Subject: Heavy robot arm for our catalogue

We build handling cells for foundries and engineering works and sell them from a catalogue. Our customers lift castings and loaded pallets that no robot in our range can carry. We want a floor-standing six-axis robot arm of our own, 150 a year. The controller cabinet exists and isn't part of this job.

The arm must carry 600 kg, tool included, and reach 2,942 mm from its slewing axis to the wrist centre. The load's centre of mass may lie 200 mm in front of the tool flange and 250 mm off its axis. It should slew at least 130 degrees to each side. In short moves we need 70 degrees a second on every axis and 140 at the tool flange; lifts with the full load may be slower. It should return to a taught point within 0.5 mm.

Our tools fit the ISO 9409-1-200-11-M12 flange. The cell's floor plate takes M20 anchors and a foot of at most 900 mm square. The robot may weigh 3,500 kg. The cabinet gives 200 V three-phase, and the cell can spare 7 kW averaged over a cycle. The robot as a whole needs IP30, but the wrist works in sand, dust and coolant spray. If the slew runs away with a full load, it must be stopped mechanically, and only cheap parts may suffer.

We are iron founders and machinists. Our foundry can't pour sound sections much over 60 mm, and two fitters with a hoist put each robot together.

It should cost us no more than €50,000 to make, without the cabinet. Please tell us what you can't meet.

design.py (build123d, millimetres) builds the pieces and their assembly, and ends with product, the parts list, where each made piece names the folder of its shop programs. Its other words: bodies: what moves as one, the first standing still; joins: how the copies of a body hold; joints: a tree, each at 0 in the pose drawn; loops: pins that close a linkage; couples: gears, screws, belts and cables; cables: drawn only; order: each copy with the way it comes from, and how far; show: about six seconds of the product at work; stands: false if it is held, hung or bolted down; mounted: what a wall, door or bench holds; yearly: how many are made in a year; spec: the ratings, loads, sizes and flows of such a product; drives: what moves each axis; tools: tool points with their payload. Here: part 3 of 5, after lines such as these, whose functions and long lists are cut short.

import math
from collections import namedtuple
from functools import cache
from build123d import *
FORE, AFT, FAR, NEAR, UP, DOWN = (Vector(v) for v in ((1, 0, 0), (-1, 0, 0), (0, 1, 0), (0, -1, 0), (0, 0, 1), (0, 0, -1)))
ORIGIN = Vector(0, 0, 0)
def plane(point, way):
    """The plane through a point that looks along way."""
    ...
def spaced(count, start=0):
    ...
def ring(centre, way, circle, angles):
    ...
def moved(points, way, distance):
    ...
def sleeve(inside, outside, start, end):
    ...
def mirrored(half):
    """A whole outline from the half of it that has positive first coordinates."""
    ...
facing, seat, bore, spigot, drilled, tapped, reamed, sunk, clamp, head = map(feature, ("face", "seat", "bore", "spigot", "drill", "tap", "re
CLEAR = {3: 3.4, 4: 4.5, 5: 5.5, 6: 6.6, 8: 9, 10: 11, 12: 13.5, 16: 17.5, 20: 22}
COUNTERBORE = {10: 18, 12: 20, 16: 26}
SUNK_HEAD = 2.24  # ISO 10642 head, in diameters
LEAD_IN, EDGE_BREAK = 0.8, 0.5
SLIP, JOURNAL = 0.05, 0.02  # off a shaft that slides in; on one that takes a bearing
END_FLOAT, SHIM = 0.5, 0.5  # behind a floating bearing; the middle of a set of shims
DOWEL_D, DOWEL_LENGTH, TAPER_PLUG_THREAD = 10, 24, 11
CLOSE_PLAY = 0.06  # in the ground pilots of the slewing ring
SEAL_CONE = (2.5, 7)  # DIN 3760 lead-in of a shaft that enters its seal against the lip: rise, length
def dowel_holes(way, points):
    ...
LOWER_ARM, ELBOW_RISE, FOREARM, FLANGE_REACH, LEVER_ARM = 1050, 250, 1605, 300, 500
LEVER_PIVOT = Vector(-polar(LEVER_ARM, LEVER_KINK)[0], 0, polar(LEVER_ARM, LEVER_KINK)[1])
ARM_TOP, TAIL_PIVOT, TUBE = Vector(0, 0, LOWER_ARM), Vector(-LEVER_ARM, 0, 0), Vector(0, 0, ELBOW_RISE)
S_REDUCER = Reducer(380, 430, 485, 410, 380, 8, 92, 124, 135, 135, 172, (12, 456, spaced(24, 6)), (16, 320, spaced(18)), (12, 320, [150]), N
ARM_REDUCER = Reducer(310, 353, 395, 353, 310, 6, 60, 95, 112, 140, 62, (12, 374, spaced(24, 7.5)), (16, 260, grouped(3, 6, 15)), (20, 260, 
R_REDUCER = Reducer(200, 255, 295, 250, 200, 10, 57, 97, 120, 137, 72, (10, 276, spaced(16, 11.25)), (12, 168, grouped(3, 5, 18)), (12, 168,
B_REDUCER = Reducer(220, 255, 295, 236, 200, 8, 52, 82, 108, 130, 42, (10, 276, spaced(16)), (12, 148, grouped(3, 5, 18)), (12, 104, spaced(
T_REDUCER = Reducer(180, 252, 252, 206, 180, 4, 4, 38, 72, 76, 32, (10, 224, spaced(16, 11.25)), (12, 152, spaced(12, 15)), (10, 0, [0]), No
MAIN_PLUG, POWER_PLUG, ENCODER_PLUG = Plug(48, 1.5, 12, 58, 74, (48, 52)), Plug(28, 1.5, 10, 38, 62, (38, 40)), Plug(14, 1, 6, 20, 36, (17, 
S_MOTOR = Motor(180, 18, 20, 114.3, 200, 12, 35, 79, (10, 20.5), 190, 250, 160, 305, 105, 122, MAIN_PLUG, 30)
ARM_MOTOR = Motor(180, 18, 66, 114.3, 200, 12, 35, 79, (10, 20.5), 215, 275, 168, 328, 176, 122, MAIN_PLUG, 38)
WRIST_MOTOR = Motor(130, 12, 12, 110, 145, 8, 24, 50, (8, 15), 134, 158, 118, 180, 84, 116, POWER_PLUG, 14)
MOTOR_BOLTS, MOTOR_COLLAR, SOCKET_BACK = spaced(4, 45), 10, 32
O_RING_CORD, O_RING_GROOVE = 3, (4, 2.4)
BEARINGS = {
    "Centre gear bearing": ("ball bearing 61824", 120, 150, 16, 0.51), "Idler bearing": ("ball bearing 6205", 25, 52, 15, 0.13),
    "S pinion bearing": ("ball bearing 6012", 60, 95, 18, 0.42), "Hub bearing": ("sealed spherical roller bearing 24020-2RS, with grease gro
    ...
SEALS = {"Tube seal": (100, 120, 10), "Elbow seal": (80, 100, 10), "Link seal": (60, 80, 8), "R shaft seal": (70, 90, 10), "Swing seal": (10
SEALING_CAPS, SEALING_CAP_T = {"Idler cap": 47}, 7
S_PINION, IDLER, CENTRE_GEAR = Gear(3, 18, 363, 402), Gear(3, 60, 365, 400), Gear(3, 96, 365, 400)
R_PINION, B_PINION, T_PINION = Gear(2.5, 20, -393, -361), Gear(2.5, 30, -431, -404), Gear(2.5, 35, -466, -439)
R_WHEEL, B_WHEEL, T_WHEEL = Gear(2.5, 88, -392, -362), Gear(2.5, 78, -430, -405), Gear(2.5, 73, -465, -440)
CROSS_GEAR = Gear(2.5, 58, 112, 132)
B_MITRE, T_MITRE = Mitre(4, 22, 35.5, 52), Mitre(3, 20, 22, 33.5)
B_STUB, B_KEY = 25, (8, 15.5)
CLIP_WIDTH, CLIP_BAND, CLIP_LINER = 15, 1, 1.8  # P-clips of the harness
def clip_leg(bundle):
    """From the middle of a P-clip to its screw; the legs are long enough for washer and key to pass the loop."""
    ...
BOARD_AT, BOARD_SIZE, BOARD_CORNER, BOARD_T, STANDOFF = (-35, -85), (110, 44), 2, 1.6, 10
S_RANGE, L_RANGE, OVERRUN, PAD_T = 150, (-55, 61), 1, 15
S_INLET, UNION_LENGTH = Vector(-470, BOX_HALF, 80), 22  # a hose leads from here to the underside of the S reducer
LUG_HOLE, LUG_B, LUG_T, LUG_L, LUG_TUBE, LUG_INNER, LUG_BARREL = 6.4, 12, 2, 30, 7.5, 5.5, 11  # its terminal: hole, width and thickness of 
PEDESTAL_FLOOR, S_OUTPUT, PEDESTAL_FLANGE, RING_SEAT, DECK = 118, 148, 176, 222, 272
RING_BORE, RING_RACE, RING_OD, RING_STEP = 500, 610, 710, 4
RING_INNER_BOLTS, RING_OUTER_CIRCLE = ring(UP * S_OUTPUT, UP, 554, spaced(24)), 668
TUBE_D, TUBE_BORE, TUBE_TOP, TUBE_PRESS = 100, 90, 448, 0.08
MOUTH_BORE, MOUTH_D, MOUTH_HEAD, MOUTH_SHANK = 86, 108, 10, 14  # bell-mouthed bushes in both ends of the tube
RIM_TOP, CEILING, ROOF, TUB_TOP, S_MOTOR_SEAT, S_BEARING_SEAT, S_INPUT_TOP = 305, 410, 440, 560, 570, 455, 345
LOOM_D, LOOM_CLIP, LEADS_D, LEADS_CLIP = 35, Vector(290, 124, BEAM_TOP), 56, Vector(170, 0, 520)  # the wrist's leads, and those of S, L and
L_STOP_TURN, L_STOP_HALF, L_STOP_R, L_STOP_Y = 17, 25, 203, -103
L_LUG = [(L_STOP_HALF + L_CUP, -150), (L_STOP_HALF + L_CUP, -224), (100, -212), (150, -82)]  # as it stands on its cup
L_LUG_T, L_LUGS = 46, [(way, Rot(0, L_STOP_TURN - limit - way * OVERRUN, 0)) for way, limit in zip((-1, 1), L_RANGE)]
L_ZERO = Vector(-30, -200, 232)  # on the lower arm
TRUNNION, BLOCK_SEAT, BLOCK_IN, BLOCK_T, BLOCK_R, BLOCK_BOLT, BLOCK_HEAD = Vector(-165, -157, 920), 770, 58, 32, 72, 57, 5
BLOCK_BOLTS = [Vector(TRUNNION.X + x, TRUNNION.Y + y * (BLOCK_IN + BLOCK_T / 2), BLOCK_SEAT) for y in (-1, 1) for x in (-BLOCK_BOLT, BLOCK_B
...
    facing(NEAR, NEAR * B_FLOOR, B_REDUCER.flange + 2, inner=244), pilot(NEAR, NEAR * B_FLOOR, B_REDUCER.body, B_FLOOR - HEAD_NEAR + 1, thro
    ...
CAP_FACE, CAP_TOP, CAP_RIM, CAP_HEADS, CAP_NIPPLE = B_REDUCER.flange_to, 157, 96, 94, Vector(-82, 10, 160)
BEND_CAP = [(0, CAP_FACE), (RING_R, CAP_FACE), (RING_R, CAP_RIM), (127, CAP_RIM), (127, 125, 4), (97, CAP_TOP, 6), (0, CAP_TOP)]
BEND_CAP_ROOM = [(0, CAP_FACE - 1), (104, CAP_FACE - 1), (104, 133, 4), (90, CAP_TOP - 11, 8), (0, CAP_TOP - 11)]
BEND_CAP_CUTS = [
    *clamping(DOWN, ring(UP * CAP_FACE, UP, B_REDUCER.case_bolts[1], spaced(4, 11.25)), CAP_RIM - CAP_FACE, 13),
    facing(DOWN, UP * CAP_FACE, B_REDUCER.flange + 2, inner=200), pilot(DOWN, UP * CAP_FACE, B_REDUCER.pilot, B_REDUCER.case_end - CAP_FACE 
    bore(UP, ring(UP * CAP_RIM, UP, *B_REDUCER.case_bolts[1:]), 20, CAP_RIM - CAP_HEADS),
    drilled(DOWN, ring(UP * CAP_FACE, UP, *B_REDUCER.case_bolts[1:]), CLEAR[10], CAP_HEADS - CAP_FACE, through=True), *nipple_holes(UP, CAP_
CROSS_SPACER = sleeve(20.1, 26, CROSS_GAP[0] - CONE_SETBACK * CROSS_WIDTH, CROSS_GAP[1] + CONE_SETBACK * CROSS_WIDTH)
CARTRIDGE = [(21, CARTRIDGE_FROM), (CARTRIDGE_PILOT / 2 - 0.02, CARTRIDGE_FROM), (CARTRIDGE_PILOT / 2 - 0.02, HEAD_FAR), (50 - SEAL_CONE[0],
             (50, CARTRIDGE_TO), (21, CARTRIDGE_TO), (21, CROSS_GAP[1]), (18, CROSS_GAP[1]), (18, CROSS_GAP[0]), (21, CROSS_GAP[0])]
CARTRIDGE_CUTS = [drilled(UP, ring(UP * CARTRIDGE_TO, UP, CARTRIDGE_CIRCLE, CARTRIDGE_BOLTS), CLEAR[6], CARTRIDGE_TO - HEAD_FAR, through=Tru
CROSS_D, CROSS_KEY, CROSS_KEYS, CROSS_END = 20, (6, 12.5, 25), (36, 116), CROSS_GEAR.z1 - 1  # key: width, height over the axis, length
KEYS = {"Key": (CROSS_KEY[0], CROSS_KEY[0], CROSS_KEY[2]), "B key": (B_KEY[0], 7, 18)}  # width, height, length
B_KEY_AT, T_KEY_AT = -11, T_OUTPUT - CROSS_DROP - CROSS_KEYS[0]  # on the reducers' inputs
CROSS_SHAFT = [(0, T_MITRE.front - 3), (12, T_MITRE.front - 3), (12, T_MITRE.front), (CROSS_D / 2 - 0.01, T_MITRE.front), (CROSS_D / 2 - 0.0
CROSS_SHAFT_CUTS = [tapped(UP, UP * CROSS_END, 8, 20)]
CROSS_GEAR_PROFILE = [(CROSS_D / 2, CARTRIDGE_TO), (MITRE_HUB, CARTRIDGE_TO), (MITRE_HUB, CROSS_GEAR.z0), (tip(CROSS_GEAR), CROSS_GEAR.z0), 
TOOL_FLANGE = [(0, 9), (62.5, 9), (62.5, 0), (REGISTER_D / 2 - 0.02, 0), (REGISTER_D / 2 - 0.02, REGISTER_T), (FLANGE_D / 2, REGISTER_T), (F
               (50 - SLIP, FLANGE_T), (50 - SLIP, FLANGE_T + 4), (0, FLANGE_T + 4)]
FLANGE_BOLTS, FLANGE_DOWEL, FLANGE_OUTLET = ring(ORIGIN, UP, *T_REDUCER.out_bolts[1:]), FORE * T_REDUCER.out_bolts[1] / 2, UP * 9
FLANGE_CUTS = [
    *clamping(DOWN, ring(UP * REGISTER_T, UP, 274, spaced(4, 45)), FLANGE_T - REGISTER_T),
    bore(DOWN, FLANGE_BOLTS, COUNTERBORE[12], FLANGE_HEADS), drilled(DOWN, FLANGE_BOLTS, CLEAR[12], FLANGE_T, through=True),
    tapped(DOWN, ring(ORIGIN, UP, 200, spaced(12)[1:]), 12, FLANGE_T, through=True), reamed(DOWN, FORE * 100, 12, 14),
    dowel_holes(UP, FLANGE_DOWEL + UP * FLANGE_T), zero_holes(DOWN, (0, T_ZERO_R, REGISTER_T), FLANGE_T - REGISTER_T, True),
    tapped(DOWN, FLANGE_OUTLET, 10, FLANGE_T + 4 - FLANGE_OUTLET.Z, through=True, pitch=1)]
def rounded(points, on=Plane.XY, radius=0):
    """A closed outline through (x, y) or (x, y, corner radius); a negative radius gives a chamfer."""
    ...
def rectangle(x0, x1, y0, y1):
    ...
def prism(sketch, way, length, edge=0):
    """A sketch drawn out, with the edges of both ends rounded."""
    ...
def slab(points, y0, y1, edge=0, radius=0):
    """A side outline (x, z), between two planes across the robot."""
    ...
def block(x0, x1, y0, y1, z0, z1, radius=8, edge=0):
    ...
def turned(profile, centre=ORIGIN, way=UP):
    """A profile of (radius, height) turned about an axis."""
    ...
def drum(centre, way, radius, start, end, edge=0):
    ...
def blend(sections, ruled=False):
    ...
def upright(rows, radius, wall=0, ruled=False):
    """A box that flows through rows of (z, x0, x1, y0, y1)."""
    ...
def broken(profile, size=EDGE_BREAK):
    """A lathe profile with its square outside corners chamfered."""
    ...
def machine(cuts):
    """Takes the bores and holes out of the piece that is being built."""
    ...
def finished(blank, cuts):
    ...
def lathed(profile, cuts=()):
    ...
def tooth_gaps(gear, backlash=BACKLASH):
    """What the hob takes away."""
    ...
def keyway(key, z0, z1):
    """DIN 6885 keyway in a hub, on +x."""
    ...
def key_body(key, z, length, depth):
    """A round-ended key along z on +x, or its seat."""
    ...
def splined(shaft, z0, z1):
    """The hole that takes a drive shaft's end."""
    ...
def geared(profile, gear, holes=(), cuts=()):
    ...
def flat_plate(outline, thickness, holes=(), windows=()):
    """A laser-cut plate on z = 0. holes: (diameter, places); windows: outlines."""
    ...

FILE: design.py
def make_centre_gear():
    return geared(CENTRE_GEAR_PROFILE, CENTRE_GEAR, cuts=CENTRE_GEAR_CUTS)


def make_idler_gear():
    return geared(IDLER_PROFILE, IDLER)


def make_idler_spacer():
    return lathed(IDLER_SPACER)


def make_idler_pin():
    return lathed(IDLER_PIN)


def make_idler_support():
    return lathed(IDLER_SUPPORT, SUPPORT_CUTS)


def make_s_pinion():
    return geared(S_PINION_PROFILE, S_PINION, [keyway(S_MOTOR.key, *S_PINION_KEYWAY)], S_PINION_CUTS)


@cache
def motor_plate_casting():
    with BuildPart() as plate:
        add(turned(MOTOR_PLATE))
        add(turned([(0, 90), (161, 90), (160, PLATE_ROOM, 3), (0, PLATE_ROOM)]), mode=Mode.SUBTRACT)
    return plate.part


def make_motor_plate():
    return finished(motor_plate_casting(), MOTOR_PLATE_CUTS)


# ================================================================ balancer

def oval_body(rows, wall=0):
    sections = []
    for x, z0, z1, half in rows:
        with BuildSketch(Plane.YZ.offset(x)) as section:
            with Locations((0, (z0 + z1) / 2)):
                Ellipse(half - wall, (z1 - z0) / 2 - wall)
        sections.append(section.sketch)
    return blend(sections, ruled=True)


def block_relief(side, flank, margin=0):
    """Where a trunnion block stands in the housing's flank as this swings."""
    r = BLOCK_R + 5 + margin
    return slab([(-r + 14, r, 2 * r), (r - 14, r, 2 * r), (r + 45, -160), (-r - 45, -160)], side * flank, side * 120)


def screw_flutes(margin=0):
    """Where the blocks' screws and their key pass the housing."""
    r = 14 + margin
    flutes = [(bolt, math.copysign(20, bolt.Y - TRUNNION.Y)) for bolt in BLOCK_BOLTS]
    return [BALANCER.inverse() * Pos(bolt + FAR * out) * block(-r, r, -r - 20, r + 20, BLOCK_DROP, 400, r - 1) for bolt, out in flutes]


@cache
def balancer_housing_casting():
    inside = [(HOUSING_BACK + 24, *HOUSING_ROWS[1][1:]), HOUSING_ROWS[4], (250, -46, 58, 44)]
    with BuildPart() as room:
        add(oval_body(inside, HOUSING_WALL))
        add([block_relief(side, BARREL_D / 2 + 3, HOUSING_WALL) for side in (-1, 1)], mode=Mode.SUBTRACT)
        add(screw_flutes(HOUSING_WALL), mode=Mode.SUBTRACT)
    with BuildPart() as housing:
        add(oval_body(HOUSING_ROWS))
        add([block_relief(side, HOUSING_FLANK) for side in (-1, 1)], mode=Mode.SUBTRACT)
        add(screw_flutes(), mode=Mode.SUBTRACT)
        add(drum(ORIGIN, FAR, STUB_COLLAR / 2, -BLOCK_IN, BLOCK_IN))
        add(drum(ORIGIN, FAR, STUB_D / 2, -BLOCK_IN - STUB_LENGTH, BLOCK_IN + STUB_LENGTH))
        add(room.part, mode=Mode.SUBTRACT)
        add(drum(ORIGIN, FORE, ROD_D / 2 + 3, 230, HOUSING_NOSE + 1), mode=Mode.SUBTRACT)
    return housing.part


def make_balancer_housing():
    return finished(balancer_housing_casting(), HOUSING_CUTS)


@cache
def trunnion_block_casting():
    with BuildSketch(Plane.XZ) as outline:
        Circle(BLOCK_R)
        Rectangle(2 * BLOCK_R, BLOCK_DROP, align=(Align.CENTER, Align.MAX))
    with BuildPart() as pillow:
        extrude(outline.sketch, BLOCK_T, dir=FAR)
        fillet(pillow.faces().sort_by(Axis.Y)[-1].edges().sort_by(Axis.Z)[1:], 3)
    return pillow.part


def make_trunnion_block():
    return finished(trunnion_block_casting(), BLOCK_CUTS)


@cache
def rod_eye_casting():
    with BuildSketch(Plane.XZ.offset(EYE_T / 2)) as outline:
        Circle(EYE_R)
        Rectangle(EYE_LENGTH, EYE_SHANK, align=(Align.MAX, Align.CENTER))
        fillet(outline.vertices().filter_by_position(Axis.X, -EYE_R, -10), 30)
        Circle(EYE_LIP / 2, mode=Mode.SUBTRACT)
    return prism(outline.sketch, FAR, EYE_T)


def make_rod_eye():
    return finished(rod_eye_casting(), EYE_CUTS)


def make_crank_pin():
    return lathed(CRANK_PIN)


def make_crank_bush():
    return lathed(CRANK_BUSH, CRANK_BUSH_CUTS)


def make_eye_guide():
    return lathed(EYE_GUIDE)


# ================================================================ the parallelogram

@cache
def lower_arm_casting():
    inside = [(125, -58, 176, -150, 0), *ARM_ROWS[2:-3], (CROTCH_UNDER, -49, 148, -118, 118)]
    with BuildPart() as hub_room:
        add(drum(ORIGIN, NEAR, HUB_R - 24, 102, 156, -8))
        add(slab(rectangle(-HUB_R, -40, -HUB_R, HUB_R), -HUB_FACE, -HUB_END), mode=Mode.SUBTRACT)
        add(drum(ORIGIN, NEAR, HUB_SEAT / 2 + 18, HUB_END, 142), mode=Mode.SUBTRACT)
    with BuildPart() as arm:
        add(upright(ARM_ROWS, 26))
        add(drum(ORIGIN, NEAR, HUB_R, HUB_END, HUB_FACE, -4))
        add(drum(ARM_TOP, FAR, ELBOW.cap_d / 2 + 1, -ELBOW.fork_out, ELBOW.fork_out))
        for side in (-1, 1):
            add(slab(ARM_LUG, side * 113, side * 155, 4))
        with BuildSketch(plane(ARM_PAD + FAR * 6, FAR)):
            RegularPolygon(66, 6, rotation=8)
        extrude(amount=22)
        add(drum(ARM_PAD, NEAR, 34, -20, 0, -3))
        add(drum(ARM_BOSS, NEAR, 30, -60, 0, 6))
        add(drum(L_ZERO, NEAR, 13, -40, 0, -2))
        add(slab(rectangle(28, 108, 652, 680), -143, -130, 1.5, 13))  # pad for the casting's number
        add(Pos(ARM_CLIP) * Rot(0, -ARM_CLIP_ANGLE, 0) * slab(rectangle(-14, 42, -13, 13), -80, 0, 0, 6))
        for way, turn in L_LUGS:
            add(turn * slab([(way * x, z) for x, z in L_LUG], L_STOP_Y - L_LUG_T / 2, L_STOP_Y + L_LUG_T / 2, 0, 4))
        add(upright(inside, 14, ARM_WALL, True), mode=Mode.SUBTRACT)
        add(block(*CROTCH_WINDOW, CROTCH_UNDER - 1, CROTCH, WINDOW_CORNER), mode=Mode.SUBTRACT)
        extrude(rounded(rectangle(*CROTCH_WINDOW), Plane.XY.offset(CROTCH - WINDOW_FLARE), WINDOW_CORNER), WINDOW_FLARE + 1, dir=UP, taper=-45, mode=Mode.SUBTRACT)
        add(slab(rectangle(-200, 250, CROTCH, 1200), -ELBOW.fork_in, ELBOW.fork_in), mode=Mode.SUBTRACT)
        add(hub_room.part, mode=Mode.SUBTRACT)
        add(drum(ARM_ENTRY, ARM_ENTRY_WAY, ARM_HOLE / 2, -50, 40), mode=Mode.SUBTRACT)
        # room for the lever's hub and root, the balancer's eye, and the core
        add(drum(ORIGIN, FAR, BARREL_ROOM, -HUB_END, 200), mode=Mode.SUBTRACT)
        add(slab(rectangle(-150, 20, 40, 232), -62, 62, 0, 20), mode=Mode.SUBTRACT)
        add(slab(CRANK_ROOM, CRANK.Y - CRANK_SLOT / 2, CRANK.Y + CRANK_SLOT / 2), mode=Mode.SUBTRACT)
        add(turned([(0, HUB_END - 1), (68, HUB_END - 1), (68, 124), (62, 131), (46, 135), (46, 178), (68, 190), (68, HUB_FACE + 1), (0, HUB_FACE + 1)], ORIGIN, NEAR), mode=Mode.SUBTRACT)
    return arm.part


def make_lower_arm():
    return finished(lower_arm_casting(), LOWER_ARM_CUTS)

@cache
def lever_casting():
    half, bottom, top = LEVER_FLANGE
    stub = LEVER_STUB / 2
    with BuildPart() as lever:
        add(slab(LEVER_OUTLINE, 1 - KNUCKLE.fork_out, KNUCKLE.fork_out - 1, 6))
        add(slab(LEVER_ROOT, -44, 44, 6))
        add(drum(LEVER_PIVOT, FAR, KNUCKLE.cap_d / 2 + 1, -KNUCKLE.fork_out, KNUCKLE.fork_out))
        add(turned([(0, -STUB_END), (stub, -STUB_END), (stub, -HUB_END), (58, -HUB_END), (60, -62), (BARREL_R, -60, 10), (BARREL_R, 165, 25),
                    (HUB_R, 165, 6), (HUB_R, HUB_FACE, 4), (0, HUB_FACE)], ORIGIN, FAR))
        add(prism(rounded(rectangle(-half, half, bottom, top), Plane.YZ.offset(WEIGHT_SEAT), 12), FORE, LEVER_FLANGE_T))
        for side in (-1, 1):
            add(block(WEIGHT_SEAT, WEIGHT_SEAT + WEIGHT_GRIP, *sorted(side * y for y in WEIGHT_LAND[:2]), *WEIGHT_LAND[2:], 0))
        add(slab([(-474, 232), (-462, 282), (-430, 274), (-434, 212)], 1 - KNUCKLE.fork_out, -KNUCKLE.fork_in, 0, 6))  # lug for the gauge pin
        add(slab(LINK_STOP_LUG, -24, 24, 0, 3))
        add(slab(LEVER_SLOT, -KNUCKLE.fork_in, KNUCKLE.fork_in), mode=Mode.SUBTRACT)
        add(slab(LEVER_CORE, -20, 20, 6, 20), mode=Mode.SUBTRACT)
        add(turned([(0, -STUB_END - 1), (30, -STUB_END - 1), (30, -38, 8), (69, -35, 20), (69, HUB_FACE + 1), (0, HUB_FACE + 1)], ORIGIN, FAR), mode=Mode.SUBTRACT)
    return lever.part


def make_lever():
    return finished(lever_casting(), LEVER_CUTS)


def weight_body(sections, half, radius):
    steps = len(sections) - 1
    return blend([rounded(sections[abs(k)], Plane.XZ.offset(half * k / steps), radius) for k in range(-steps, steps + 1)])


def weight_room(bottom):
    """The room in the counterweight, with its mouths down to a height."""
    with BuildPart() as room:
        add(weight_body(WEIGHT_ROOM, WEIGHT_HALF - WEIGHT_WALL, 12))
        add(block(-1010, -945, -60, 60, 185, 355, 15))  # behind the seat
        for side in (-1, 1):
            add(block(*WEIGHT_MOUTH, *sorted(side * y for y in WEIGHT_MOUTHS), bottom, 290, 25))
    return room.part


@cache
def make_ballast():
    return weight_room(MOUTH_FILLED_TO)


@cache
def counterweight_casting():
    """Grey iron. Filled, it turns U back with no load nearly as hard as the rated load turns it forward."""
    with BuildPart() as weight:
        add(weight_body(WEIGHT_SECTIONS, WEIGHT_HALF, 34))
        add(slab(WEIGHT_MIDDLE, -WEIGHT_CORE, WEIGHT_CORE, 5))
        add(prism(rounded(rectangle(-104, 104, 120, 370), Plane.YZ.offset(WEIGHT_SEAT), 12), AFT, 50))
        for side in (-1, 1):
            add(slab(WEIGHT_LOBE, *(side * y for y in WEIGHT_LOBES), 5, 8))
            add(slab(WEIGHT_NICHE, *(side * y for y in WEIGHT_NICHES), 0, 4), mode=Mode.SUBTRACT)
        add(weight_room(120), mode=Mode.SUBTRACT)
    return weight.part


def make_counterweight():
    return finished(counterweight_casting(), WEIGHT_CUTS)


@cache
def link_casting():
    with BuildPart() as link:
        add(slab(LINK_OUTLINE, 1 - KNUCKLE.eye, KNUCKLE.eye - 1, 5))
        for end in (ORIGIN, ARM_TOP):
            add(drum(end, FAR, LINK_EYE, -KNUCKLE.eye, KNUCKLE.eye, 4))
    return link.part


def make_link():
    return finished(link_casting(), LINK_CUTS)


def make_elbow_pin():
    return lathed(pin_profile(ELBOW), pin_cuts(ELBOW))


def make_link_pin():
    return lathed(pin_profile(KNUCKLE), pin_cuts(KNUCKLE))


def make_elbow_spacer():
    return lathed(spacer_profile(ELBOW))


def make_link_spacer():
    return lathed(spacer_profile(KNUCKLE))


def make_elbow_cap():
    return lathed(cap_profile(ELBOW), cap_cuts(ELBOW))


def make_link_cap():
    return lathed(cap_profile(KNUCKLE), cap_cuts(KNUCKLE))


# ================================================================ upper arm

@cache
def casing_casting():
    with BuildPart() as casing:
        add(turned(CASING_TUBE, TUBE, FORE))
        add(slab(rectangle(-300, 226, 110, 262), -101, 101, 5, 8))
        add(slab(CASING_BELLY, 1 - ELBOW.eye, ELBOW.eye - 1, 5))
        add(drum(ORIGIN, FAR, ELBOW.cap_d / 2, -ELBOW.eye, ELBOW.eye, 4))
        add(blend([rounded(rectangle(-half, half, z0, z1), Plane.YZ.offset(x), 12) for x, z0, z1, half in TAIL_ROWS], ruled=True))
        add(slab(TAIL_OUTLINE, 3 - KNUCKLE.fork_out, KNUCKLE.fork_out - 3, 4))
        add(drum(TAIL_PIVOT, FAR, KNUCKLE.cap_d / 2 + 1, -KNUCKLE.fork_out, KNUCKLE.fork_out))
        add(slab(rectangle(-286, -246, -26, 114), -112, 112, 4, 6))
        add(drum(TAIL_CLIP + TAIL_CLIP_WAY * clip_leg(LOOM_D), NEAR, 12, -40, 0, -1))
        add(drum(STOP_BOSS, FAR, 24, -142, 142, -2))
        add(block(215, 263, -24, 24, NOSE_STOP.Z, 160, 8, 3))
        for x in (-5, 148):
            add(block(x - 11, x + 11, -50, 50, 325, 380, 6, 3))  # pads for user equipment
        for side in (-1, 1):
            add(slab(GUSSET, side * 112, side * 132, 3))
            add(slab([(-404, 84), (-292, 84), (-292, 104), (-404, 104)], side * 40, side * 128, 3, 5))
            add(blend([rounded(rectangle(-244, -116, 22, 124), Plane.XZ.offset(-side * 106), 10), rounded(rectangle(-240, -200, 26, 120), Plane.XZ.offset(-side * 88), 8)]), mode=Mode.SUBTRACT)
        add(drum(TUBE, FORE, 145, CASING_BACK - 60, CASING_BACK), mode=Mode.SUBTRACT)
        add(turned(CASING_BORE, TUBE, FORE), mode=Mode.SUBTRACT)
        add(slab(CASING_ROOM, -48, 48, 6), mode=Mode.SUBTRACT)
        add(slab([(-105, 200), (-105, 88), (150, 88), (200, 150), (200, 200)], -82, 82, 8, 15), mode=Mode.SUBTRACT)
        add(drum(ORIGIN, FAR, 48, -50, 50, 8), mode=Mode.SUBTRACT)
        add(drum(TAIL_EXIT, NEAR, TAIL_HOLE / 2, 0, 110), mode=Mode.SUBTRACT)
        add(slab([(-600, 130), (-415, 130), (-398, 60), (-398, -100), (-600, -100)], -KNUCKLE.fork_in, KNUCKLE.fork_in), mode=Mode.SUBTRACT)
    return casing.part


def make_casing():
    return finished(casing_casting(), CASING_CUTS)


@cache
def gear_case_casting():
    flange = drum(ORIGIN, UP, 141, CASE_BACK, CASING_BACK + 20)
    with BuildPart() as case:
        add(blend([rounded(outline, Plane.XY.offset(z), 14) for z, outline in ((CASE_BACK, CASE_OUTLINE), (CASE_SHOULDER, CASE_OUTLINE), (CASING_BACK, CASE_NOSE))], ruled=True))
        add(block(-82, 82, 140, 186, -458, -390, 6, 4))
        add(drum(CASE_OUTLET, FORE, 19, -12, 0, -2))
        for side in (-1, 1):  # clear of the casing's gussets, outside the flange
            add(prism(rounded([(-158, -420), (-158, -330), (-14, -330)], Plane.YZ.offset(side * 122 - 14)), FORE, 28) - flange, mode=Mode.SUBTRACT)
        add(turned([(0, CASE_FLOOR), (CASE_ROOM_R, CASE_FLOOR, 8), (CASE_ROOM_R, CASING_BACK + 1), (0, CASING_BACK + 1)]), mode=Mode.SUBTRACT)
        for axis, radius, end, corner in (("R", 46, -356, 20), ("B", 57, -398, 5), ("T", 57, -398, 5)):  # the R pinion's room is rounded under the sloping nose
            centre = MOTOR_CENTRES[axis]
            add(turned([(0, CASE_FLOOR), (radius, CASE_FLOOR, 5), (radius, end, corner), (0, end)], (centre.X, centre.Y, 0)), mode=Mode.SUBTRACT)
        add(drum(R_WEB, UP, 50, 0, CASE_WEB[1] - CASE_WEB[0]))
    return case.part


def make_gear_case():
    return finished(gear_case_casting(), GEAR_CASE_CUTS)


def make_end_cap():
    return lathed(END_CAP, END_CAP_CUTS)


def bolt_pockets(joint):
    """Four pockets behind a forearm flange, for the bolt heads and an angled torque wrench."""
    start = joint + TUBE_FLANGE
    with BuildPart() as pocket:
        add(slab([(POCKET_FLOOR, start), (125, start), (125, start + POCKET_LENGTH + 50), (POCKET_FLOOR, start + POCKET_LENGTH, 16)], -POCKET_HALF, POCKET_HALF))
        add(prism(rounded(rectangle(-POCKET_HALF, POCKET_HALF, start, start + 2 * POCKET_LENGTH), Plane.YZ, POCKET_CORNER), FORE, 130), mode=Mode.INTERSECT)
    return [Rot(0, 0, a) * pocket.part for a in spaced(4, 45)]


@cache
def extension_casting():
    with BuildPart() as tube:
        add(turned(EXTENSION_PROFILE))
        add(bolt_pockets(CASING_FRONT), mode=Mode.SUBTRACT)
    return tube.part


def make_forearm_extension():
    return finished(extension_casting(), EXTENSION_CUTS)


@cache
def forearm_casting():
    with BuildPart() as tube:
        add(turned(FOREARM_PROFILE))
        for z in FOREARM_PADS:
            add(slab(rectangle(-30, 30, z - 16, z + 16), 84, 100, 3, 6))  # pads for a dress pack
        add(bolt_pockets(FOREARM_JOINT), mode=Mode.SUBTRACT)
    return tube.part


def make_forearm():
    return finished(forearm_casting(), FOREARM_CUTS)


def wrist_pinion(gear):
    return geared(pinion_profile(gear), gear, [keyway(WRIST_MOTOR.key, PINION_BACK, gear.z1)], pinion_cuts(gear))


def make_r_pinion():
    return wrist_pinion(R_PINION)


def make_b_pinion():
    return wrist_pinion(B_PINION)


def make_t_pinion():
    return wrist_pinion(T_PINION)


def wrist_wheel(profile, gear, shaft):
    heights = [z for _, z in profile]
    return geared(profile, gear, [splined(shaft, min(heights), shaft.z0 + shaft.spline_length)])


def make_r_wheel():
    return wrist_wheel(R_WHEEL_PROFILE, R_WHEEL, R_SHAFT)


def make_b_wheel():
    return wrist_wheel(B_WHEEL_PROFILE, B_WHEEL, B_SHAFT)


def make_t_wheel():
    return wrist_wheel(T_WHEEL_PROFILE, T_WHEEL, T_SHAFT)


def drive_shaft(shaft):
    root, necks = shaft_necks(shaft)
    with BuildPart() as bar:
        add(turned(sleeve(shaft.bore, shaft.d - SLIP, shaft.z0, shaft.z1)))
        for z in necks:
            start, end = z - NECK_FILLET, z + SPLINE_NECK + NECK_FILLET
            add(turned([(root, start, NECK_FILLET), (shaft.d, start), (shaft.d, end), (root, end, NECK_FILLET)]), mode=Mode.SUBTRACT)
        add([gap for spline in splines(shaft) for gap in tooth_gaps(spline, 2 * SPLINE_PLAY)], mode=Mode.SUBTRACT)
    return bar.part


def make_r_shaft():
    return drive_shaft(R_SHAFT)


def make_b_shaft():
    return drive_shaft(B_SHAFT)


def make_t_shaft():
    return drive_shaft(T_SHAFT)


def make_b_steady():
    return lathed(steady_profile(B_SHAFT, R_SHAFT))


def make_t_steady():
    return lathed(steady_profile(T_SHAFT, B_SHAFT))


# ================================================================ wrist

@cache
def wrist_housing_casting():
    neck = [(-205, 58, 62), (-178, 56, 54), (-140, 56, 52), (-100, 56, 54), (-50, 56, 64)]  # x, half width, half height
    with BuildPart() as housing:
        add(turned(WRIST_FLANGE, ORIGIN, FORE))
        add(blend([rounded(rectangle(-y, y, -z, z), Plane.YZ.offset(x), 22) for x, y, z in neck]))
        add(drum(ORIGIN, FAR, HEAD_R, -HEAD_NEAR, HEAD_FAR))
        add(turned([(0, -HEAD_NEAR - 1), (HEAD_ROOM, -HEAD_NEAR - 1), (HEAD_ROOM, CARTRIDGE_FROM, 3), (0, CARTRIDGE_FROM)], ORIGIN, FAR), mode=Mode.SUBTRACT)
        add(drum(ORIGIN, FORE, 32, WRIST_BACK - 5, -40), mode=Mode.SUBTRACT)
        add(drum(ORIGIN, FORE, 48.5, -54, -20), mode=Mode.SUBTRACT)
    return housing.part


def make_wrist_housing():
    return finished(wrist_housing_casting(), WRIST_CUTS)


def make_neck_sleeve():
    return lathed(NECK_SLEEVE)


def stadium(radius, on):
    """The outline round both cross gears."""
    with BuildSketch(on) as outline:
        with Locations((0, -CROSS_DROP / 2)):
            SlotCenterToCenter(CROSS_DROP, 2 * radius, rotation=90)
    return outline.sketch


@cache
def swing_body_casting():
    lower = CROSS_AXES[1]
    with BuildPart() as body:
        add(turned([(0, RING_IN), (RING_R, RING_IN, 4), (RING_R, B_FLOOR), (0, B_FLOOR)], ORIGIN, NEAR))
        add(block(-26, 26, 5 - B_FLOOR, -RING_IN - 5, RING_R - 8, RING_R + 3, 4))  # flat on top of the ring
        add(slab(SWING_WEB, 3 - B_FLOOR, -RING_IN - 3, 11))
        add(turned([(0, -BARREL_END), (126, -BARREL_END), (126, -BARREL_TOP - 8, 16), (70, -BARREL_TOP + 6, 30), (0, -BARREL_TOP + 6)]))
        add(prism(stadium(ARM_R, Plane.XZ.offset(-ARM_IN)), FAR, ARM_OUT - ARM_IN))
        add(slab([(-54, -CROSS_DROP + 54, 54), (54, -CROSS_DROP + 54, 54), (54, -205), (-54, -205)], -RING_IN - 10, ARM_IN + 5))
        add(prism(stadium(74, Plane.XZ.offset(-CARTRIDGE_TO)), FAR, 60), mode=Mode.SUBTRACT)
        add(block(-56, 56, CARTRIDGE_TO - 5, CROSS_GEAR.z0 - 4.5, -225, -199, 0))  # wall round the T reducer's seat
        add(drum(lower, FAR, 37, -36, CARTRIDGE_FROM, 4), mode=Mode.SUBTRACT)
        add(turned([(0, -BARREL_END - 1), (94, -BARREL_END - 1), (94, -200, 3), (35, -199, 4), (35, -CROSS_DROP), (0, -CROSS_DROP)]), mode=Mode.SUBTRACT)
    return body.part


def make_swing_body():
    return finished(swing_body_casting(), SWING_CUTS)


@cache
def bend_cap_casting():
    with BuildPart() as cap:
        add(turned(BEND_CAP))
        add(drum(CAP_NIPPLE, UP, 14, -12, 0, -2))
        add(turned(BEND_CAP_ROOM), mode=Mode.SUBTRACT)
    return cap.part


def make_bend_cap():
    return finished(bend_cap_casting(), BEND_CAP_CUTS)


def make_swing_cover():
    return flat_plate(stadium(ARM_R, Plane.XY), COVER_T, [(CLEAR[6], COVER_BOLTS)])


def make_cartridge():
    return lathed(CARTRIDGE, CARTRIDGE_CUTS)


def make_cross_spacer():
    return lathed(CROSS_SPACER)


def make_cross_shaft():
    with BuildPart() as shaft:
        add(lathed(CROSS_SHAFT, CROSS_SHAFT_CUTS))
        for z in CROSS_KEYS:
            add(key_body(CROSS_KEY, z, CROSS_KEY[2], CROSS_KEY[0]), mode=Mode.SUBTRACT)
    return shaft.part


def make_cross_gear():
    return geared(CROSS_GEAR_PROFILE, CROSS_GEAR, [keyway(CROSS_KEY, CARTRIDGE_TO, CROSS_GEAR.z1)])


def make_tool_flange():
    return lathed(TOOL_FLANGE, FLANGE_CUTS)


# ================================================================ bought: fasteners and fittings

SCREW_HEAD = {3: 5.5, 4: 7, 6: 10, 8: 13, 10: 16, 12: 18, 16: 24, 20: 30}
SCREW_KEY = {3: 2.5, 4: 3, 6: 5, 8: 6, 10: 8, 12: 10, 16: 14, 20: 17}
HEX_HEAD = {12: (18, 7.5)}  # across flats, height
RACE_GAP = 0.3  # between the parts of a bought unit that turn in each other


def hexagon(flats, z0, z1):
    with BuildSketch(Plane.XY.offset(z0)) as outline:
        RegularPolygon(flats / 2, 6, major_radius=False)
    return prism(outline.sketch, UP, z1 - z0)


def socketed(profile, flats, depth):
    """A turned fastener with a hexagon socket in its top."""
    top = max(z for _, z in profile)
    with BuildPart() as fastener:
        add(turned(profile))
        add(hexagon(flats, top - depth, top), mode=Mode.SUBTRACT)
    return fastener.part


def make_cap_screw(d, length):
    rim = SCREW_HEAD[d] / 2
    return socketed([(0, -length), (d / 2, -length), (d / 2, 0), (rim, 0), (rim, 0.9 * d), (rim - 0.1 * d, d), (0, d)], SCREW_KEY[d], 0.55 * d)


def make_countersunk_screw(d, length):
    rim = SUNK_HEAD * d / 2
    return socketed([(0, -length), (d / 2, -length), (d / 2, d / 2 - rim), (rim, 0), (0, 0)], SCREW_KEY[d] - 1, 0.44 * d)


def make_hex_screw(d, length):
    flats, height = HEX_HEAD[d]
    with BuildPart() as screw:
        add(hexagon(flats, 0, height))
        add(turned([(0, 0), (flats / 2, 0), (0.6 * flats, 1.4), (0.6 * flats, height - 1.4), (flats / 2, height), (0, height)]), mode=Mode.INTERSECT)
        add(drum(ORIGIN, UP, d / 2, -length, 0))
    return screw.part


def make_rod_nut():
    with BuildPart() as nut:
        add(hexagon(30, 0, ROD_NUT))
        add(turned([(10, 0), (15, 0), (18, 1.7), (18, ROD_NUT - 1.7), (15, ROD_NUT), (10, ROD_NUT)]), mode=Mode.INTERSECT)
    return nut.part


def make_set_screw(d, length):
    return socketed(sleeve(0, d, -length, 0), d / 2, 0.4 * length)


def make_screw_plug():
    return socketed([(0, -14), (10, -14), (10, -2.25), (8.8, -2.25), (8.8, 0), (12.5, 0), (12.5, 4), (0, 4)], 10, 7.5)


def make_taper_plug():
    return socketed(sleeve(0, 10, -8, 0), 5, 4)


def make_grease_nipple():
    with BuildPart() as nipple:
        add(turned([(0, -5.5), (5, -5.5), (5, 0), (3, 3), (2.45, 4.4), (2.45, 5.8), (3.25, 6.8), (3.25, 7.9), (1.6, 10.5), (0, 10.5)]))
        add(hexagon(11, 0, 3))
    return nipple.part


def make_hose_union():
    with BuildPart() as union:
        add(turned([(0, -8), (5, -8), (5, 9), (5.5, 9), (5.5, UNION_LENGTH), (0, UNION_LENGTH)]))
        add([hexagon(12, 0, 6), hexagon(12, 10, UNION_LENGTH - 2)])
        add(drum(ORIGIN, UP, 2, -8, UNION_LENGTH), mode=Mode.SUBTRACT)
    return union.part


def make_circlip():
    """DIN 471, as it sits in its groove."""
    inner, back, lug, lug_width, gap, hole = CIRCLIP_GROOVE[0] / 2, 9, 9.6, 7, 9.8, 3.5
    across = (gap + lug_width) / 2
    down = math.sqrt((inner + lug - hole) ** 2 - across ** 2)
    with BuildPart() as circlip:
        with BuildSketch():
            with Locations((0, 0.2 * back)):
                Circle(inner + 0.8 * back)
            with Locations((-across, -0.6 * inner), (across, -0.6 * inner)):
                Rectangle(lug_width, inner + lug, align=(Align.CENTER, Align.MAX))
            Circle(inner + lug, mode=Mode.INTERSECT)
            Circle(inner, mode=Mode.SUBTRACT)
            Rectangle(gap, inner + 2 * lug, align=(Align.CENTER, Align.MAX), mode=Mode.SUBTRACT)
            with Locations((-across, -down), (across, -down)):
                Circle(hole / 2, mode=Mode.SUBTRACT)
        extrude(amount=CIRCLIP_T)
    return circlip.part


def make_snap_ring():
    inside, outside, thickness = SNAP_RING
    with BuildPart() as snap_ring:
        add(turned(sleeve(inside, outside, 0, thickness)))
        add(block(0, outside, -2, 2, 0, thickness, 0), mode=Mode.SUBTRACT)
    return snap_ring.part


def make_neck_nut():
    outside, width, _ = NECK_NUT
    with BuildPart() as nut:
        add(turned([(NECK_JOURNAL / 2, 0), (outside / 2 - 6, 0), (outside / 2, 3.5), (outside / 2, width), (NECK_JOURNAL / 2, width)]))
        add([Rot(0, 0, a) * block(outside / 2 - 2.5, outside, -3, 3, 0, width, 0) for a in spaced(4)], mode=Mode.SUBTRACT)
    return nut.part


def make_sealing_cap(d):
    """Its closed side on z = 0."""
    return turned([(0, 0), (d / 2, 0), (d / 2, SEALING_CAP_T - 1), (d / 2 - 0.5, SEALING_CAP_T), (d / 2 - 2.5, SEALING_CAP_T), (d / 2 - 2.5, 2), (0, 2)])


def make_bell_mouth():
    return turned([(MOUTH_BORE / 2, -MOUTH_SHANK, 1), (TUBE_BORE / 2, -MOUTH_SHANK, -0.5), (TUBE_BORE / 2, 0), (MOUTH_D / 2, 0), (MOUTH_D / 2, MOUTH_HEAD, 2), (MOUTH_BORE / 2, MOUTH_HEAD, 8)])


def make_dowel():
    return turned(broken(sleeve(0, DOWEL_D, 0, DOWEL_LENGTH), 1))


def make_sleeve(inside, outside, length):
    """A washer."""
    return turned(broken(sleeve(inside, outside, 0, length), 0.3))


def make_shim(inside, outside):
    return turned(sleeve(inside, outside - 0.2, 0, SHIM))


def make_grommet(inside, hole):
    """Drawn free, 2 over its cast hole."""
    end = GROMMET_LENGTH / 2
    return turned([(inside / 2, -end, 2), (hole / 2 + 1, -end, -1.5), (hole / 2 + 1, end), (inside / 2, end, 2)])


def clip_height(bundle):
    return bundle / 2 + CLIP_LINER + CLIP_BAND


def make_clip_band(bundle):
    """A P-clip on z = 0, with the bundle along y and the screw on +x."""
    r = clip_height(bundle)
    with BuildPart() as band:
        add(drum(UP * r, FAR, r, -CLIP_WIDTH / 2, CLIP_WIDTH / 2))
        add(block(0, clip_leg(bundle) + 7.5, -CLIP_WIDTH / 2, CLIP_WIDTH / 2, 0, 2 * CLIP_BAND, 0))
        add(drum(UP * r, FAR, r - CLIP_BAND, -CLIP_WIDTH, CLIP_WIDTH), mode=Mode.SUBTRACT)
        add(drum(FORE * clip_leg(bundle), UP, 3.2, 0, 2 * CLIP_BAND), mode=Mode.SUBTRACT)
    return band.part


def make_clip_liner(bundle):
    return turned(sleeve(bundle, bundle + 2 * CLIP_LINER, -CLIP_WIDTH / 2 - 1.2, CLIP_WIDTH / 2 + 1.2), UP * clip_height(bundle), FAR)

def make_earth_lug():
    end = LUG_L - LUG_B / 2
    with BuildPart() as lug:
        with BuildSketch():
            Circle(LUG_B / 2)
            with Locations((LUG_B / 4, 0)):
                Rectangle(LUG_B / 2 + 0.2, LUG_B)
            Circle(LUG_HOLE / 2, mode=Mode.SUBTRACT)
        extrude(amount=LUG_T)
        with BuildSketch(Plane.YZ.offset(LUG_B / 2)):  # the flat palm opens into the tube
            with Locations((0, LUG_T / 2)):
                RectangleRounded(LUG_B, LUG_T, 0.2 * LUG_T)
        with BuildSketch(Plane.YZ.offset(end - LUG_BARREL)):
            with Locations((0, LUG_TUBE / 2)):
                RectangleRounded(LUG_TUBE, LUG_TUBE, LUG_TUBE / 2 - 0.02)  # as good as round
        loft()
        with BuildSketch(Plane.YZ.offset(end - LUG_BARREL)):
            with Locations((0, LUG_TUBE / 2)):
                Circle(LUG_TUBE / 2)
        extrude(amount=LUG_BARREL)
        with BuildSketch(Plane.YZ.offset(end)):
            with Locations((0, LUG_TUBE / 2)):
                Circle(LUG_INNER / 2)
        extrude(amount=-LUG_BARREL, mode=Mode.SUBTRACT)
        with Locations((end - LUG_BARREL + 1.3, 0, LUG_TUBE)):
            Cylinder(0.8, LUG_TUBE, mode=Mode.SUBTRACT)  # to see that the wire is home
    return lug.part


def make_key(width, height, length):
    with BuildPart() as key:
        with BuildSketch():
            SlotOverall(length, width)
        extrude(amount=height)
    return key.part


def make_stop_pad():
    return turned([(0, -12), (4, -12), (4, 0), (20, 0), (20, PAD_T, 4), (0, PAD_T)])


def make_standoff():
    with BuildPart() as standoff:
        add(hexagon(5.5, 0, STANDOFF))
        add(drum(ORIGIN, UP, 1.5, -6, 0))
        add(drum(ORIGIN, UP, 1.5, STANDOFF - 6, STANDOFF), mode=Mode.SUBTRACT)
    return standoff.part


def make_gland():
    with BuildPart() as gland:
        add(turned([(0, -8), (6, -8), (6, 5.5), (8.3, 5.5), (8.3, 17), (6, 22), (0, 22)]))
        add(hexagon(15, 0, 3.5))
        add(drum(ORIGIN, UP, 3, -8, 22), mode=Mode.SUBTRACT)
    return gland.part


# ================================================================ bought: bearings and seals

def track(radius, middle, height):
    """The points of the V by which a row of balls or rollers keeps two rings together."""
    return [(radius, middle - height), (radius + height, middle), (radius, middle + height)]


def inner_ring_profile(bore_d, outside, width):
    rim = bore_d / 2 + 0.16 * (outside - bore_d)
    return [(bore_d / 2, 0), (rim, 0), *track(rim, width / 2, 0.14 * (outside - bore_d)), (rim, width), (bore_d / 2, width)]


def outer_ring_profile(bore_d, outside, width):
    rim, shield = bore_d / 2 + 0.16 * (outside - bore_d) + RACE_GAP, bore_d / 2 + 0.36 * (outside - bore_d)
    return [(outside / 2, 0), (shield, 0), (shield, 0.4), (rim, 0.4), *track(rim, width / 2, 0.14 * (outside - bore_d)),
            (rim, width - 0.4), (shield, width - 0.4), (shield, width), (outside / 2, width)]


def taper_race(bearing):
    """Radii of the cup's track at its back and front, and the cup's width."""
    _, bore_d, outside, width, _ = BEARINGS[bearing]
    back = bore_d / 2 + 0.3 * (outside - bore_d)
    return back, back + 0.22 * width, 0.8 * width


def make_inner_ring(bearing):
    kind, bore_d, outside, width, _ = BEARINGS[bearing]
    if "taper" not in kind:
        return turned(broken(inner_ring_profile(bore_d, outside, width), 0.35))
    back, front, cup = taper_race(bearing)
    return turned([(bore_d / 2, 0.1 * cup), (back + 0.1 * (front - back) - 0.04, 0.1 * cup), (front - 0.04, cup), (front - 5, cup), (front - 5, width), (bore_d / 2 + 1, width), (bore_d / 2, width - 1)])


def make_outer_ring(bearing):
    kind, bore_d, outside, width, _ = BEARINGS[bearing]
    if "taper" not in kind:
        return turned(broken(outer_ring_profile(bore_d, outside, width), 0.35))
    back, front, cup = taper_race(bearing)
    return turned([(back, 0), (outside / 2, 0), (outside / 2, cup), (front, cup)])


def make_needle_cup():
    return turned([(15.5, 0), (18.5, 0), (18.5, 20), (15.5, 20), (15.5, 19), (17.5, 19), (17.5, 1), (15.5, 1)])


def make_needle_cage():
    return turned(sleeve(30.02, 34.98, 1.1, 18.9))


def make_slewing_inner_ring():
    race, top = RING_RACE / 2, DECK - RING_STEP
    profile = [(RING_BORE / 2, RING_SEAT), (race, RING_SEAT), *track(race, (RING_SEAT + DECK) / 2, 12), (race, top), (RING_BORE / 2, top)]
    return finished(turned(profile), [tapped(DOWN, moved(RING_INNER_BOLTS, UP, RING_SEAT - S_OUTPUT), 16, 32)])


def make_slewing_outer_ring():
    race, rim, bottom = RING_RACE / 2 + RACE_GAP, (RING_OD - CLOSE_PLAY) / 2, RING_SEAT + RING_STEP
    profile = [(rim, bottom, 2), (race, bottom), *track(race, (RING_SEAT + DECK) / 2, 12), (race, DECK), (rim, DECK, -EDGE_BREAK)]
    return finished(turned(profile), [drilled(UP, RING_OUTER_BOLTS, CLEAR[12], DECK - bottom, through=True)])


def make_shaft_seal(seal):
    shaft, outside, width = SEALS[seal]
    r, rim = shaft / 2, outside / 2
    return turned([(r + 2, 0), (rim, 0), (rim, width), (rim - 2.5, width), (rim - 2.5, 2.5), (r + 3, 2.5), (r + 3, width - 0.5), (r + 2, width - 0.5), (r, 0.72 * width), (r + 2, 2.5)])


def make_o_ring(bore_d):
    with BuildPart() as o_ring:
        Torus((bore_d + O_RING_CORD) / 2, O_RING_CORD / 2)
    return o_ring.part


def o_ring_groove(bore_d):
    width, depth = O_RING_GROOVE
    return turned(sleeve(bore_d + O_RING_CORD - width, bore_d + O_RING_CORD + width, -1, depth))


# ================================================================ bought: reducers, with z = 0 on the output face

def main_track(reducer, gap=0):
    return track(reducer.out / 2 + gap, (reducer.nose + reducer.case_end) / 2, 8)


def input_track(reducer, gap=0):
    return track(reducer.centre / 2 - 1 + RACE_GAP * gap, 0.7 * reducer.length, 4)


def make_reducer_case(reducer):
    inside, (size, circle, angles) = reducer.out / 2 + RACE_GAP, reducer.case_bolts
    nose = [(reducer.body / 2 - 0.02, reducer.nose), (reducer.body / 2 - 0.02, reducer.flange_from)] if reducer.flange_from > reducer.nose else []
    profile = [(inside, reducer.nose), *nose, (reducer.flange / 2, reducer.flange_from), (reducer.flange / 2, reducer.flange_to), (reducer.pilot / 2 - 0.02, reducer.flange_to),
               (reducer.pilot / 2 - 0.02, reducer.case_end), (inside, reducer.case_end), *main_track(reducer, RACE_GAP)[::-1]]
    mouths = ring(UP * reducer.flange_from, UP, circle, angles)
    sunk_heads = [] if nose else [bore(DOWN, mouths, COUNTERBORE[size], size + 1)]
    return finished(turned(profile), [drilled(DOWN, mouths, CLEAR[size], reducer.flange_to - reducer.flange_from, through=True), *sunk_heads])


def make_reducer_carrier(reducer):
    (size, circle, angles), outside, inside = reducer.out_bolts, reducer.out / 2 - 0.02, reducer.centre / 2 - 1 + RACE_GAP
    tail = [(outside, reducer.case_end), (reducer.tail / 2, reducer.case_end)] if reducer.tail < reducer.out else []
    face = [(inside, 0)]
    if reducer is ARM_REDUCER:  # closed
        face = [(inside, 18), (0, 18), (0, 0)]
    elif reducer is T_REDUCER:  # closed, with a recess for the flange's pilot
        face = [(inside, 18), (0, 18), (0, 5), (50, 5), (50, 0)]
    elif reducer is R_REDUCER:  # with a rim for the neck sleeve
        face = [(inside, 10), (28, 10), (28, 0)]
    elif reducer is B_REDUCER:  # with a spigot for the wrist head
        face = [(inside, -5), (HEAD_ROOM + 1.98, -5), (HEAD_ROOM + 1.98, 0)]
    profile = [*face, (outside, 0), *main_track(reducer, -0.02), *tail, (reducer.tail / 2 - 0.02 * (not tail), reducer.length), (inside, reducer.length), *input_track(reducer, 1)[::-1]]
    bolts = ring(ORIGIN, UP, circle, angles)
    holes = [tapped(DOWN, bolts, size, 2.25 * size)]
    if reducer.head_seat:
        holes = [drilled(DOWN, bolts, CLEAR[size], reducer.length, through=True), bore(UP, moved(bolts, UP, reducer.length), COUNTERBORE[size], reducer.length - reducer.head_seat)]
    holes.append(drilled(DOWN, ring(DOWN * 5, UP, *reducer.vents[1:]), reducer.vents[0], reducer.length + 5, through=True))
    if reducer is T_REDUCER:
        holes.append(dowel_holes(DOWN, FLANGE_DOWEL))
    with BuildPart() as carrier:
        add(turned(broken(profile)))
        add([o_ring_groove(size) for size in reducer.o_rings], mode=Mode.SUBTRACT)
        machine(holes)
    return carrier.part


def input_outside(reducer, start, end):
    r = reducer.centre / 2 - 1
    return [(r, start), *input_track(reducer), (r, end)]


def make_s_reducer_input():
    top = S_INPUT_TOP - S_OUTPUT
    profile = [(CENTRE_BORE_R, 12), *input_outside(S_REDUCER, 12, top), (CENTRE_JOURNAL_R, top), (CENTRE_JOURNAL_R, top - 5), (CENTRE_BORE_R, top - 5)]
    return finished(turned(broken(profile)), [tapped(UP, moved(CENTRE_BOLTS, DOWN, CENTRE_GEAR.z1 - top), 8, 20)])


def make_arm_reducer_input():
    top, socket = PLATE_TOP - MOTOR_COLLAR, PLATE_TOP - ARM_MOTOR.shaft_length - 2
    with BuildPart() as gear:
        add(turned([(0, 20), *input_outside(ARM_REDUCER, 20, top), (ARM_MOTOR.shaft / 2, top), (ARM_MOTOR.shaft / 2, socket), (0, socket)]))
        add(keyway(ARM_MOTOR.key, socket, top), mode=Mode.SUBTRACT)
    return gear.part


def shaft_seat(shaft, start, end):
    """The hole for a drive shaft's front end, with the funnel that finds it."""
    with BuildPart() as hole:
        add(splined(shaft, start, end))
        add(turned([(0, end - FUNNEL), (hub_r(shaft) - 0.5, end - FUNNEL), (shaft.d / 2 + FUNNEL, end + FUNNEL), (0, end + FUNNEL)]))
    return hole.part


def make_r_reducer_input():
    (start, end), (rise, cone), r = shaft_socket(R_SHAFT, R_OUTPUT), SEAL_CONE, R_SHAFT.d / 2 + SLIP
    mouth = [(R_REDUCER.centre / 2 - 1 - rise, R_INPUT_BACK), (r + rise, R_INPUT_BACK), (r, R_INPUT_BACK - cone), (r, end + FUNNEL), (R_SHAFT.bore / 2, end + FUNNEL)]
    with BuildPart() as tube:
        add(turned([(R_SHAFT.bore / 2, 40), *input_outside(R_REDUCER, 40, R_INPUT_BACK - cone), *mouth]))
        add(shaft_seat(R_SHAFT, start, end), mode=Mode.SUBTRACT)
        add(drum(UP * R_SHAFT_RING, UP, (R_SHAFT.d - SLIP) / 2 + O_RING_GROOVE[1], -O_RING_GROOVE[0] / 2, O_RING_GROOVE[0] / 2), mode=Mode.SUBTRACT)
    return tube.part


def make_b_reducer_input():
    end, (_, height, length) = B_MITRE.front + 0.5 - HEAD_NEAR, KEYS["B key"]
    with BuildPart() as shaft:
        add(turned([(0, end), (B_STUB / 2, end), (B_STUB / 2, 0), *input_outside(B_REDUCER, 0, 100), (0, 100)]))
        add(key_body(B_KEY, B_KEY_AT, length, height), mode=Mode.SUBTRACT)
        machine([tapped(DOWN, UP * end, 10, 24)])
    return shaft.part


def make_t_reducer_input():
    collar, end = T_OUTPUT - CROSS_DROP - CARTRIDGE_FROM, T_OUTPUT - CROSS_DROP - T_MITRE.front - 0.5
    with BuildPart() as shaft:
        add(turned([(0, 20), *input_outside(T_REDUCER, 20, collar), (CROSS_D / 2, collar), (CROSS_D / 2, end), (0, end)]))
        add(key_body(CROSS_KEY, T_KEY_AT, CROSS_KEY[2], CROSS_KEY[0]), mode=Mode.SUBTRACT)
        machine([tapped(UP, UP * end, 8, 20)])
    return shaft.part


# ================================================================ bought: mitre gears, with their apex at the origin

def cone_point(mitre, distance, height):
    """(radius, z) at a distance along the pitch cone, and a height over it in modules."""
    rise = height * mitre.module * distance / cone_length(mitre)
    return (distance + rise) / math.sqrt(2), (distance - rise) / math.sqrt(2)


def cone_length(mitre):
    return mitre.module * mitre.teeth / math.sqrt(2)


def mitre_gear(mitre, hub, holes):
    """hub: the profile from the back face round to the front face."""
    outer, inner = cone_length(mitre), cone_length(mitre) - 4 * mitre.module
    heel, toe = cone_point(mitre, outer, 0), cone_point(mitre, inner, 0)
    blank = [(sum(toe) - mitre.front, mitre.front), cone_point(mitre, inner, 1), cone_point(mitre, outer, 1), (sum(heel) - mitre.back, mitre.back), *hub]
    gap = mirrored([(0.42, -1.25), (0.61, -0.6), (0.84, 0), (1.09, 0.55), (1.46, 1.2)])
    sections = []
    for distance in (inner - 3, outer + 2):
        r, scale = distance / math.sqrt(2), mitre.module * distance / outer
        sections.append(rounded([(t * scale, h * scale) for t, h in gap], Plane((r, 0, r), NEAR, (1, 0, 1))))
    one = blend(sections, ruled=True)
    with BuildPart() as gear:
        add(turned(blank))
        add([*(Rot(0, 0, a) * one for a in spaced(mitre.teeth, 180 / mitre.teeth)), *holes], mode=Mode.SUBTRACT)
    return gear.part


def make_b_driving_mitre():
    _, end = shaft_socket(B_SHAFT, FOREARM)
    journal, web, needles, back = NECK_JOURNAL / 2, MITRE_TAIL / 2 + 0.25, 18.48, end + FUNNEL
    hub = [(28, B_MITRE.back), (28, NECK_BEARINGS[0]), (journal, NECK_BEARINGS[0]), (journal, NECK_THREAD_END), (journal - 1, NECK_THREAD_END + 1), (journal - 1, back),
           (web, back), (web, MITRE_WEB[0]), (needles, MITRE_WEB[0]), (needles, B_MITRE.front)]
    return mitre_gear(B_MITRE, hub, [shaft_seat(B_SHAFT, MITRE_WEB[1], end)])


def make_b_driven_mitre():
    hub = [(20, B_MITRE.back), (20, HEAD_NEAR - SHIM), (B_STUB / 2, HEAD_NEAR - SHIM), (B_STUB / 2, B_MITRE.front)]
    return mitre_gear(B_MITRE, hub, [keyway(B_KEY, B_MITRE.front, HEAD_NEAR)])


def make_t_driving_mitre():
    start, end = shaft_socket(T_SHAFT, FOREARM)
    tail, step_at, back = MITRE_TAIL / 2, MITRE_WEB[0] - END_FLOAT, end + FUNNEL
    hub = [(15, T_MITRE.back), (15, step_at, -1), (tail, step_at), (tail, back), (0, back), (0, T_MITRE.front)]
    slot = turned(sleeve(SNAP_RING[0], MITRE_TAIL + 2, SNAP_RING_AT, SNAP_RING_AT + SNAP_RING[2]))
    return mitre_gear(T_MITRE, hub, [shaft_seat(T_SHAFT, start, end), slot])


def make_t_mitre():
    hub = [(MITRE_HUB, T_MITRE.back), (MITRE_HUB, CARTRIDGE_FROM - SHIM), (CROSS_D / 2, CARTRIDGE_FROM - SHIM), (CROSS_D / 2, T_MITRE.front)]
    return mitre_gear(T_MITRE, hub, [keyway(CROSS_KEY, T_MITRE.front, CARTRIDGE_FROM)])


# ================================================================ bought: servo motors, with z = 0 on the flange and the sockets on +x

def power_socket(motor):
    return Vector(motor.square / 2 + 4, 0, motor.stack - SOCKET_BACK)


def encoder_socket(motor):
    """Its place and way: a wrist motor has it on its end, the others on their side."""
    return (Vector(24, 0, motor.length), UP) if motor is WRIST_MOTOR else (Vector(motor.cap_d / 2 + 2, 0, (motor.brake + motor.length) / 2), FORE)


def make_motor_stator(motor):
    half, journal, core = motor.square / 2, motor.shaft / 2 + 5 + RACE_GAP, 0.28 * motor.square + RACE_GAP
    bolts, socket, boss = ring(UP * motor.plate, UP, motor.circle, MOTOR_BOLTS), power_socket(motor), motor.plug.d / 2 + 2
    with BuildPart() as stator:
        add(block(-half, half, -half, half, 0, motor.plate, 12))
        add(drum(ORIGIN, UP, motor.pilot / 2 - 0.02, -4, 0))
        add(block(2 - half, half - 2, 2 - half, half - 2, motor.plate, motor.stack, motor.corner))
        for angle in spaced(4):  # ribs over the tie rods
            add([Rot(0, 0, angle) * block(0.4 * half, half, side * 0.42 * half - 4, side * 0.42 * half + 4, motor.plate, motor.stack - 60, 3) for side in (-1, 1)])
        add(block(half - 20, socket.X, -boss, boss, socket.Z - boss, socket.Z + boss, 2))
        add(drum(socket, FORE, motor.plug.thread / 2, 0, motor.plug.reach))
        add([drum(bolt, UP, motor.bolt + 4, 0, motor.stack) for bolt in bolts], mode=Mode.SUBTRACT)
        add(turned([(0, -5), (journal, -5), (journal, motor.plate + 10), (core, motor.plate + 10), (core, motor.stack - 15), (journal, motor.stack - 15),
                    (journal, motor.stack + 1), (0, motor.stack + 1)]), mode=Mode.SUBTRACT)
        add(o_ring_groove(motor.o_ring), mode=Mode.SUBTRACT)
        machine([drilled(UP, bolts, CLEAR[motor.bolt], motor.plate, through=True)])
    return stator.part


def make_motor_rotor(motor):
    r, journal, core = motor.shaft / 2, motor.shaft / 2 + 5, 0.28 * motor.square
    front, back, disc, key_length = motor.plate + 10 + RACE_GAP, motor.stack - 15 - RACE_GAP, (motor.stack + motor.brake) / 2, 1.3 * motor.shaft
    with BuildPart() as rotor:
        add(turned([(0, -motor.shaft_length), (r, -motor.shaft_length), (r, -MOTOR_COLLAR), (journal, -MOTOR_COLLAR), (journal, front), (core, front), (core, back), (journal, back),
                    (journal, disc - 3), (core, disc - 3), (core, disc + 3), (6, disc + 3), (6, motor.brake + 12), (0, motor.brake + 12)]))
        add(key_body(motor.key, -MOTOR_COLLAR - 3 - key_length / 2, key_length, 7))
    return rotor.part


def make_motor_brake(motor):
    journal, core, disc = motor.shaft / 2 + 5 + RACE_GAP, 0.28 * motor.square + RACE_GAP, (motor.stack + motor.brake) / 2
    return turned([(journal, motor.stack), (motor.brake_d / 2, motor.stack), (motor.brake_d / 2, motor.brake, 3), (7, motor.brake), (7, disc + 3.3), (core, disc + 3.3), (core, disc - 3.3), (journal, disc - 3.3)])


def make_motor_encoder(motor):
    socket = encoder_socket(motor)
    with BuildPart() as encoder:
        add(turned([(6.3, motor.brake), (motor.cap_d / 2, motor.brake), (motor.cap_d / 2, motor.length - 3, 6), (0.2 * motor.cap_d, motor.length - 3), (0.2 * motor.cap_d, motor.length, 1),
                    (0, motor.length), (0, motor.brake + 13), (6.3, motor.brake + 13)]))
        add(drum(*socket, ENCODER_PLUG.d / 2 + 1, -10, 0))
        add(drum(*socket, ENCODER_PLUG.thread / 2, 0, ENCODER_PLUG.reach))
    return encoder.part


def plug_nut(plug):
    return [(0, plug.reach + 0.5), (plug.thread / 2, plug.reach + 0.5), (plug.thread / 2, 0), (plug.d / 2, 0), (plug.d / 2, 1.8 * plug.reach), (0.42 * plug.d, 1.8 * plug.reach)]


def make_straight_plug(plug):
    return turned([*plug_nut(plug), (0.42 * plug.d, 0.7 * plug.length), (0.34 * plug.d, plug.length), (0, plug.length)])


def make_elbow_plug(plug):
    r, (height, reach) = 0.42 * plug.d, plug.elbow
    with BuildPart() as shell:
        add(turned([*plug_nut(plug), (r, height + r, min(10, r / 2)), (0, height + r)]))
        add(drum(UP * height, FORE, r - 3, 0, reach))
    return shell.part


# ================================================================ bought: gas cylinder and electrics

def make_cylinder_barrel():
    """Along z from the trunnion."""
    back, front = HOUSING_BACK - CYLINDER_FLANGE, PISTON_AT + PISTON_TRAVEL[1] + PISTON_T
    profile = [(0, back), (65, back, 2), (65, HOUSING_BACK), (BARREL_D / 2 - 0.03, HOUSING_BACK), (BARREL_D / 2 - 0.03, BARREL_FRONT), (ROD_D / 2 + 0.03, BARREL_FRONT), (ROD_D / 2 + 0.03, BARREL_FRONT - ROD_GUIDE),
               (GAS_ROOM_D / 2, BARREL_FRONT - ROD_GUIDE), (GAS_ROOM_D / 2, front), (38, front), (38, PISTON_AT + PISTON_TRAVEL[0]), (0, PISTON_AT + PISTON_TRAVEL[0])]
    return finished(turned(profile), [drilled(DOWN, ring(UP * back, UP, 112, spaced(6)), CLEAR[10], CYLINDER_FLANGE, through=True), tapped(DOWN, UP * back, 12, 14)])
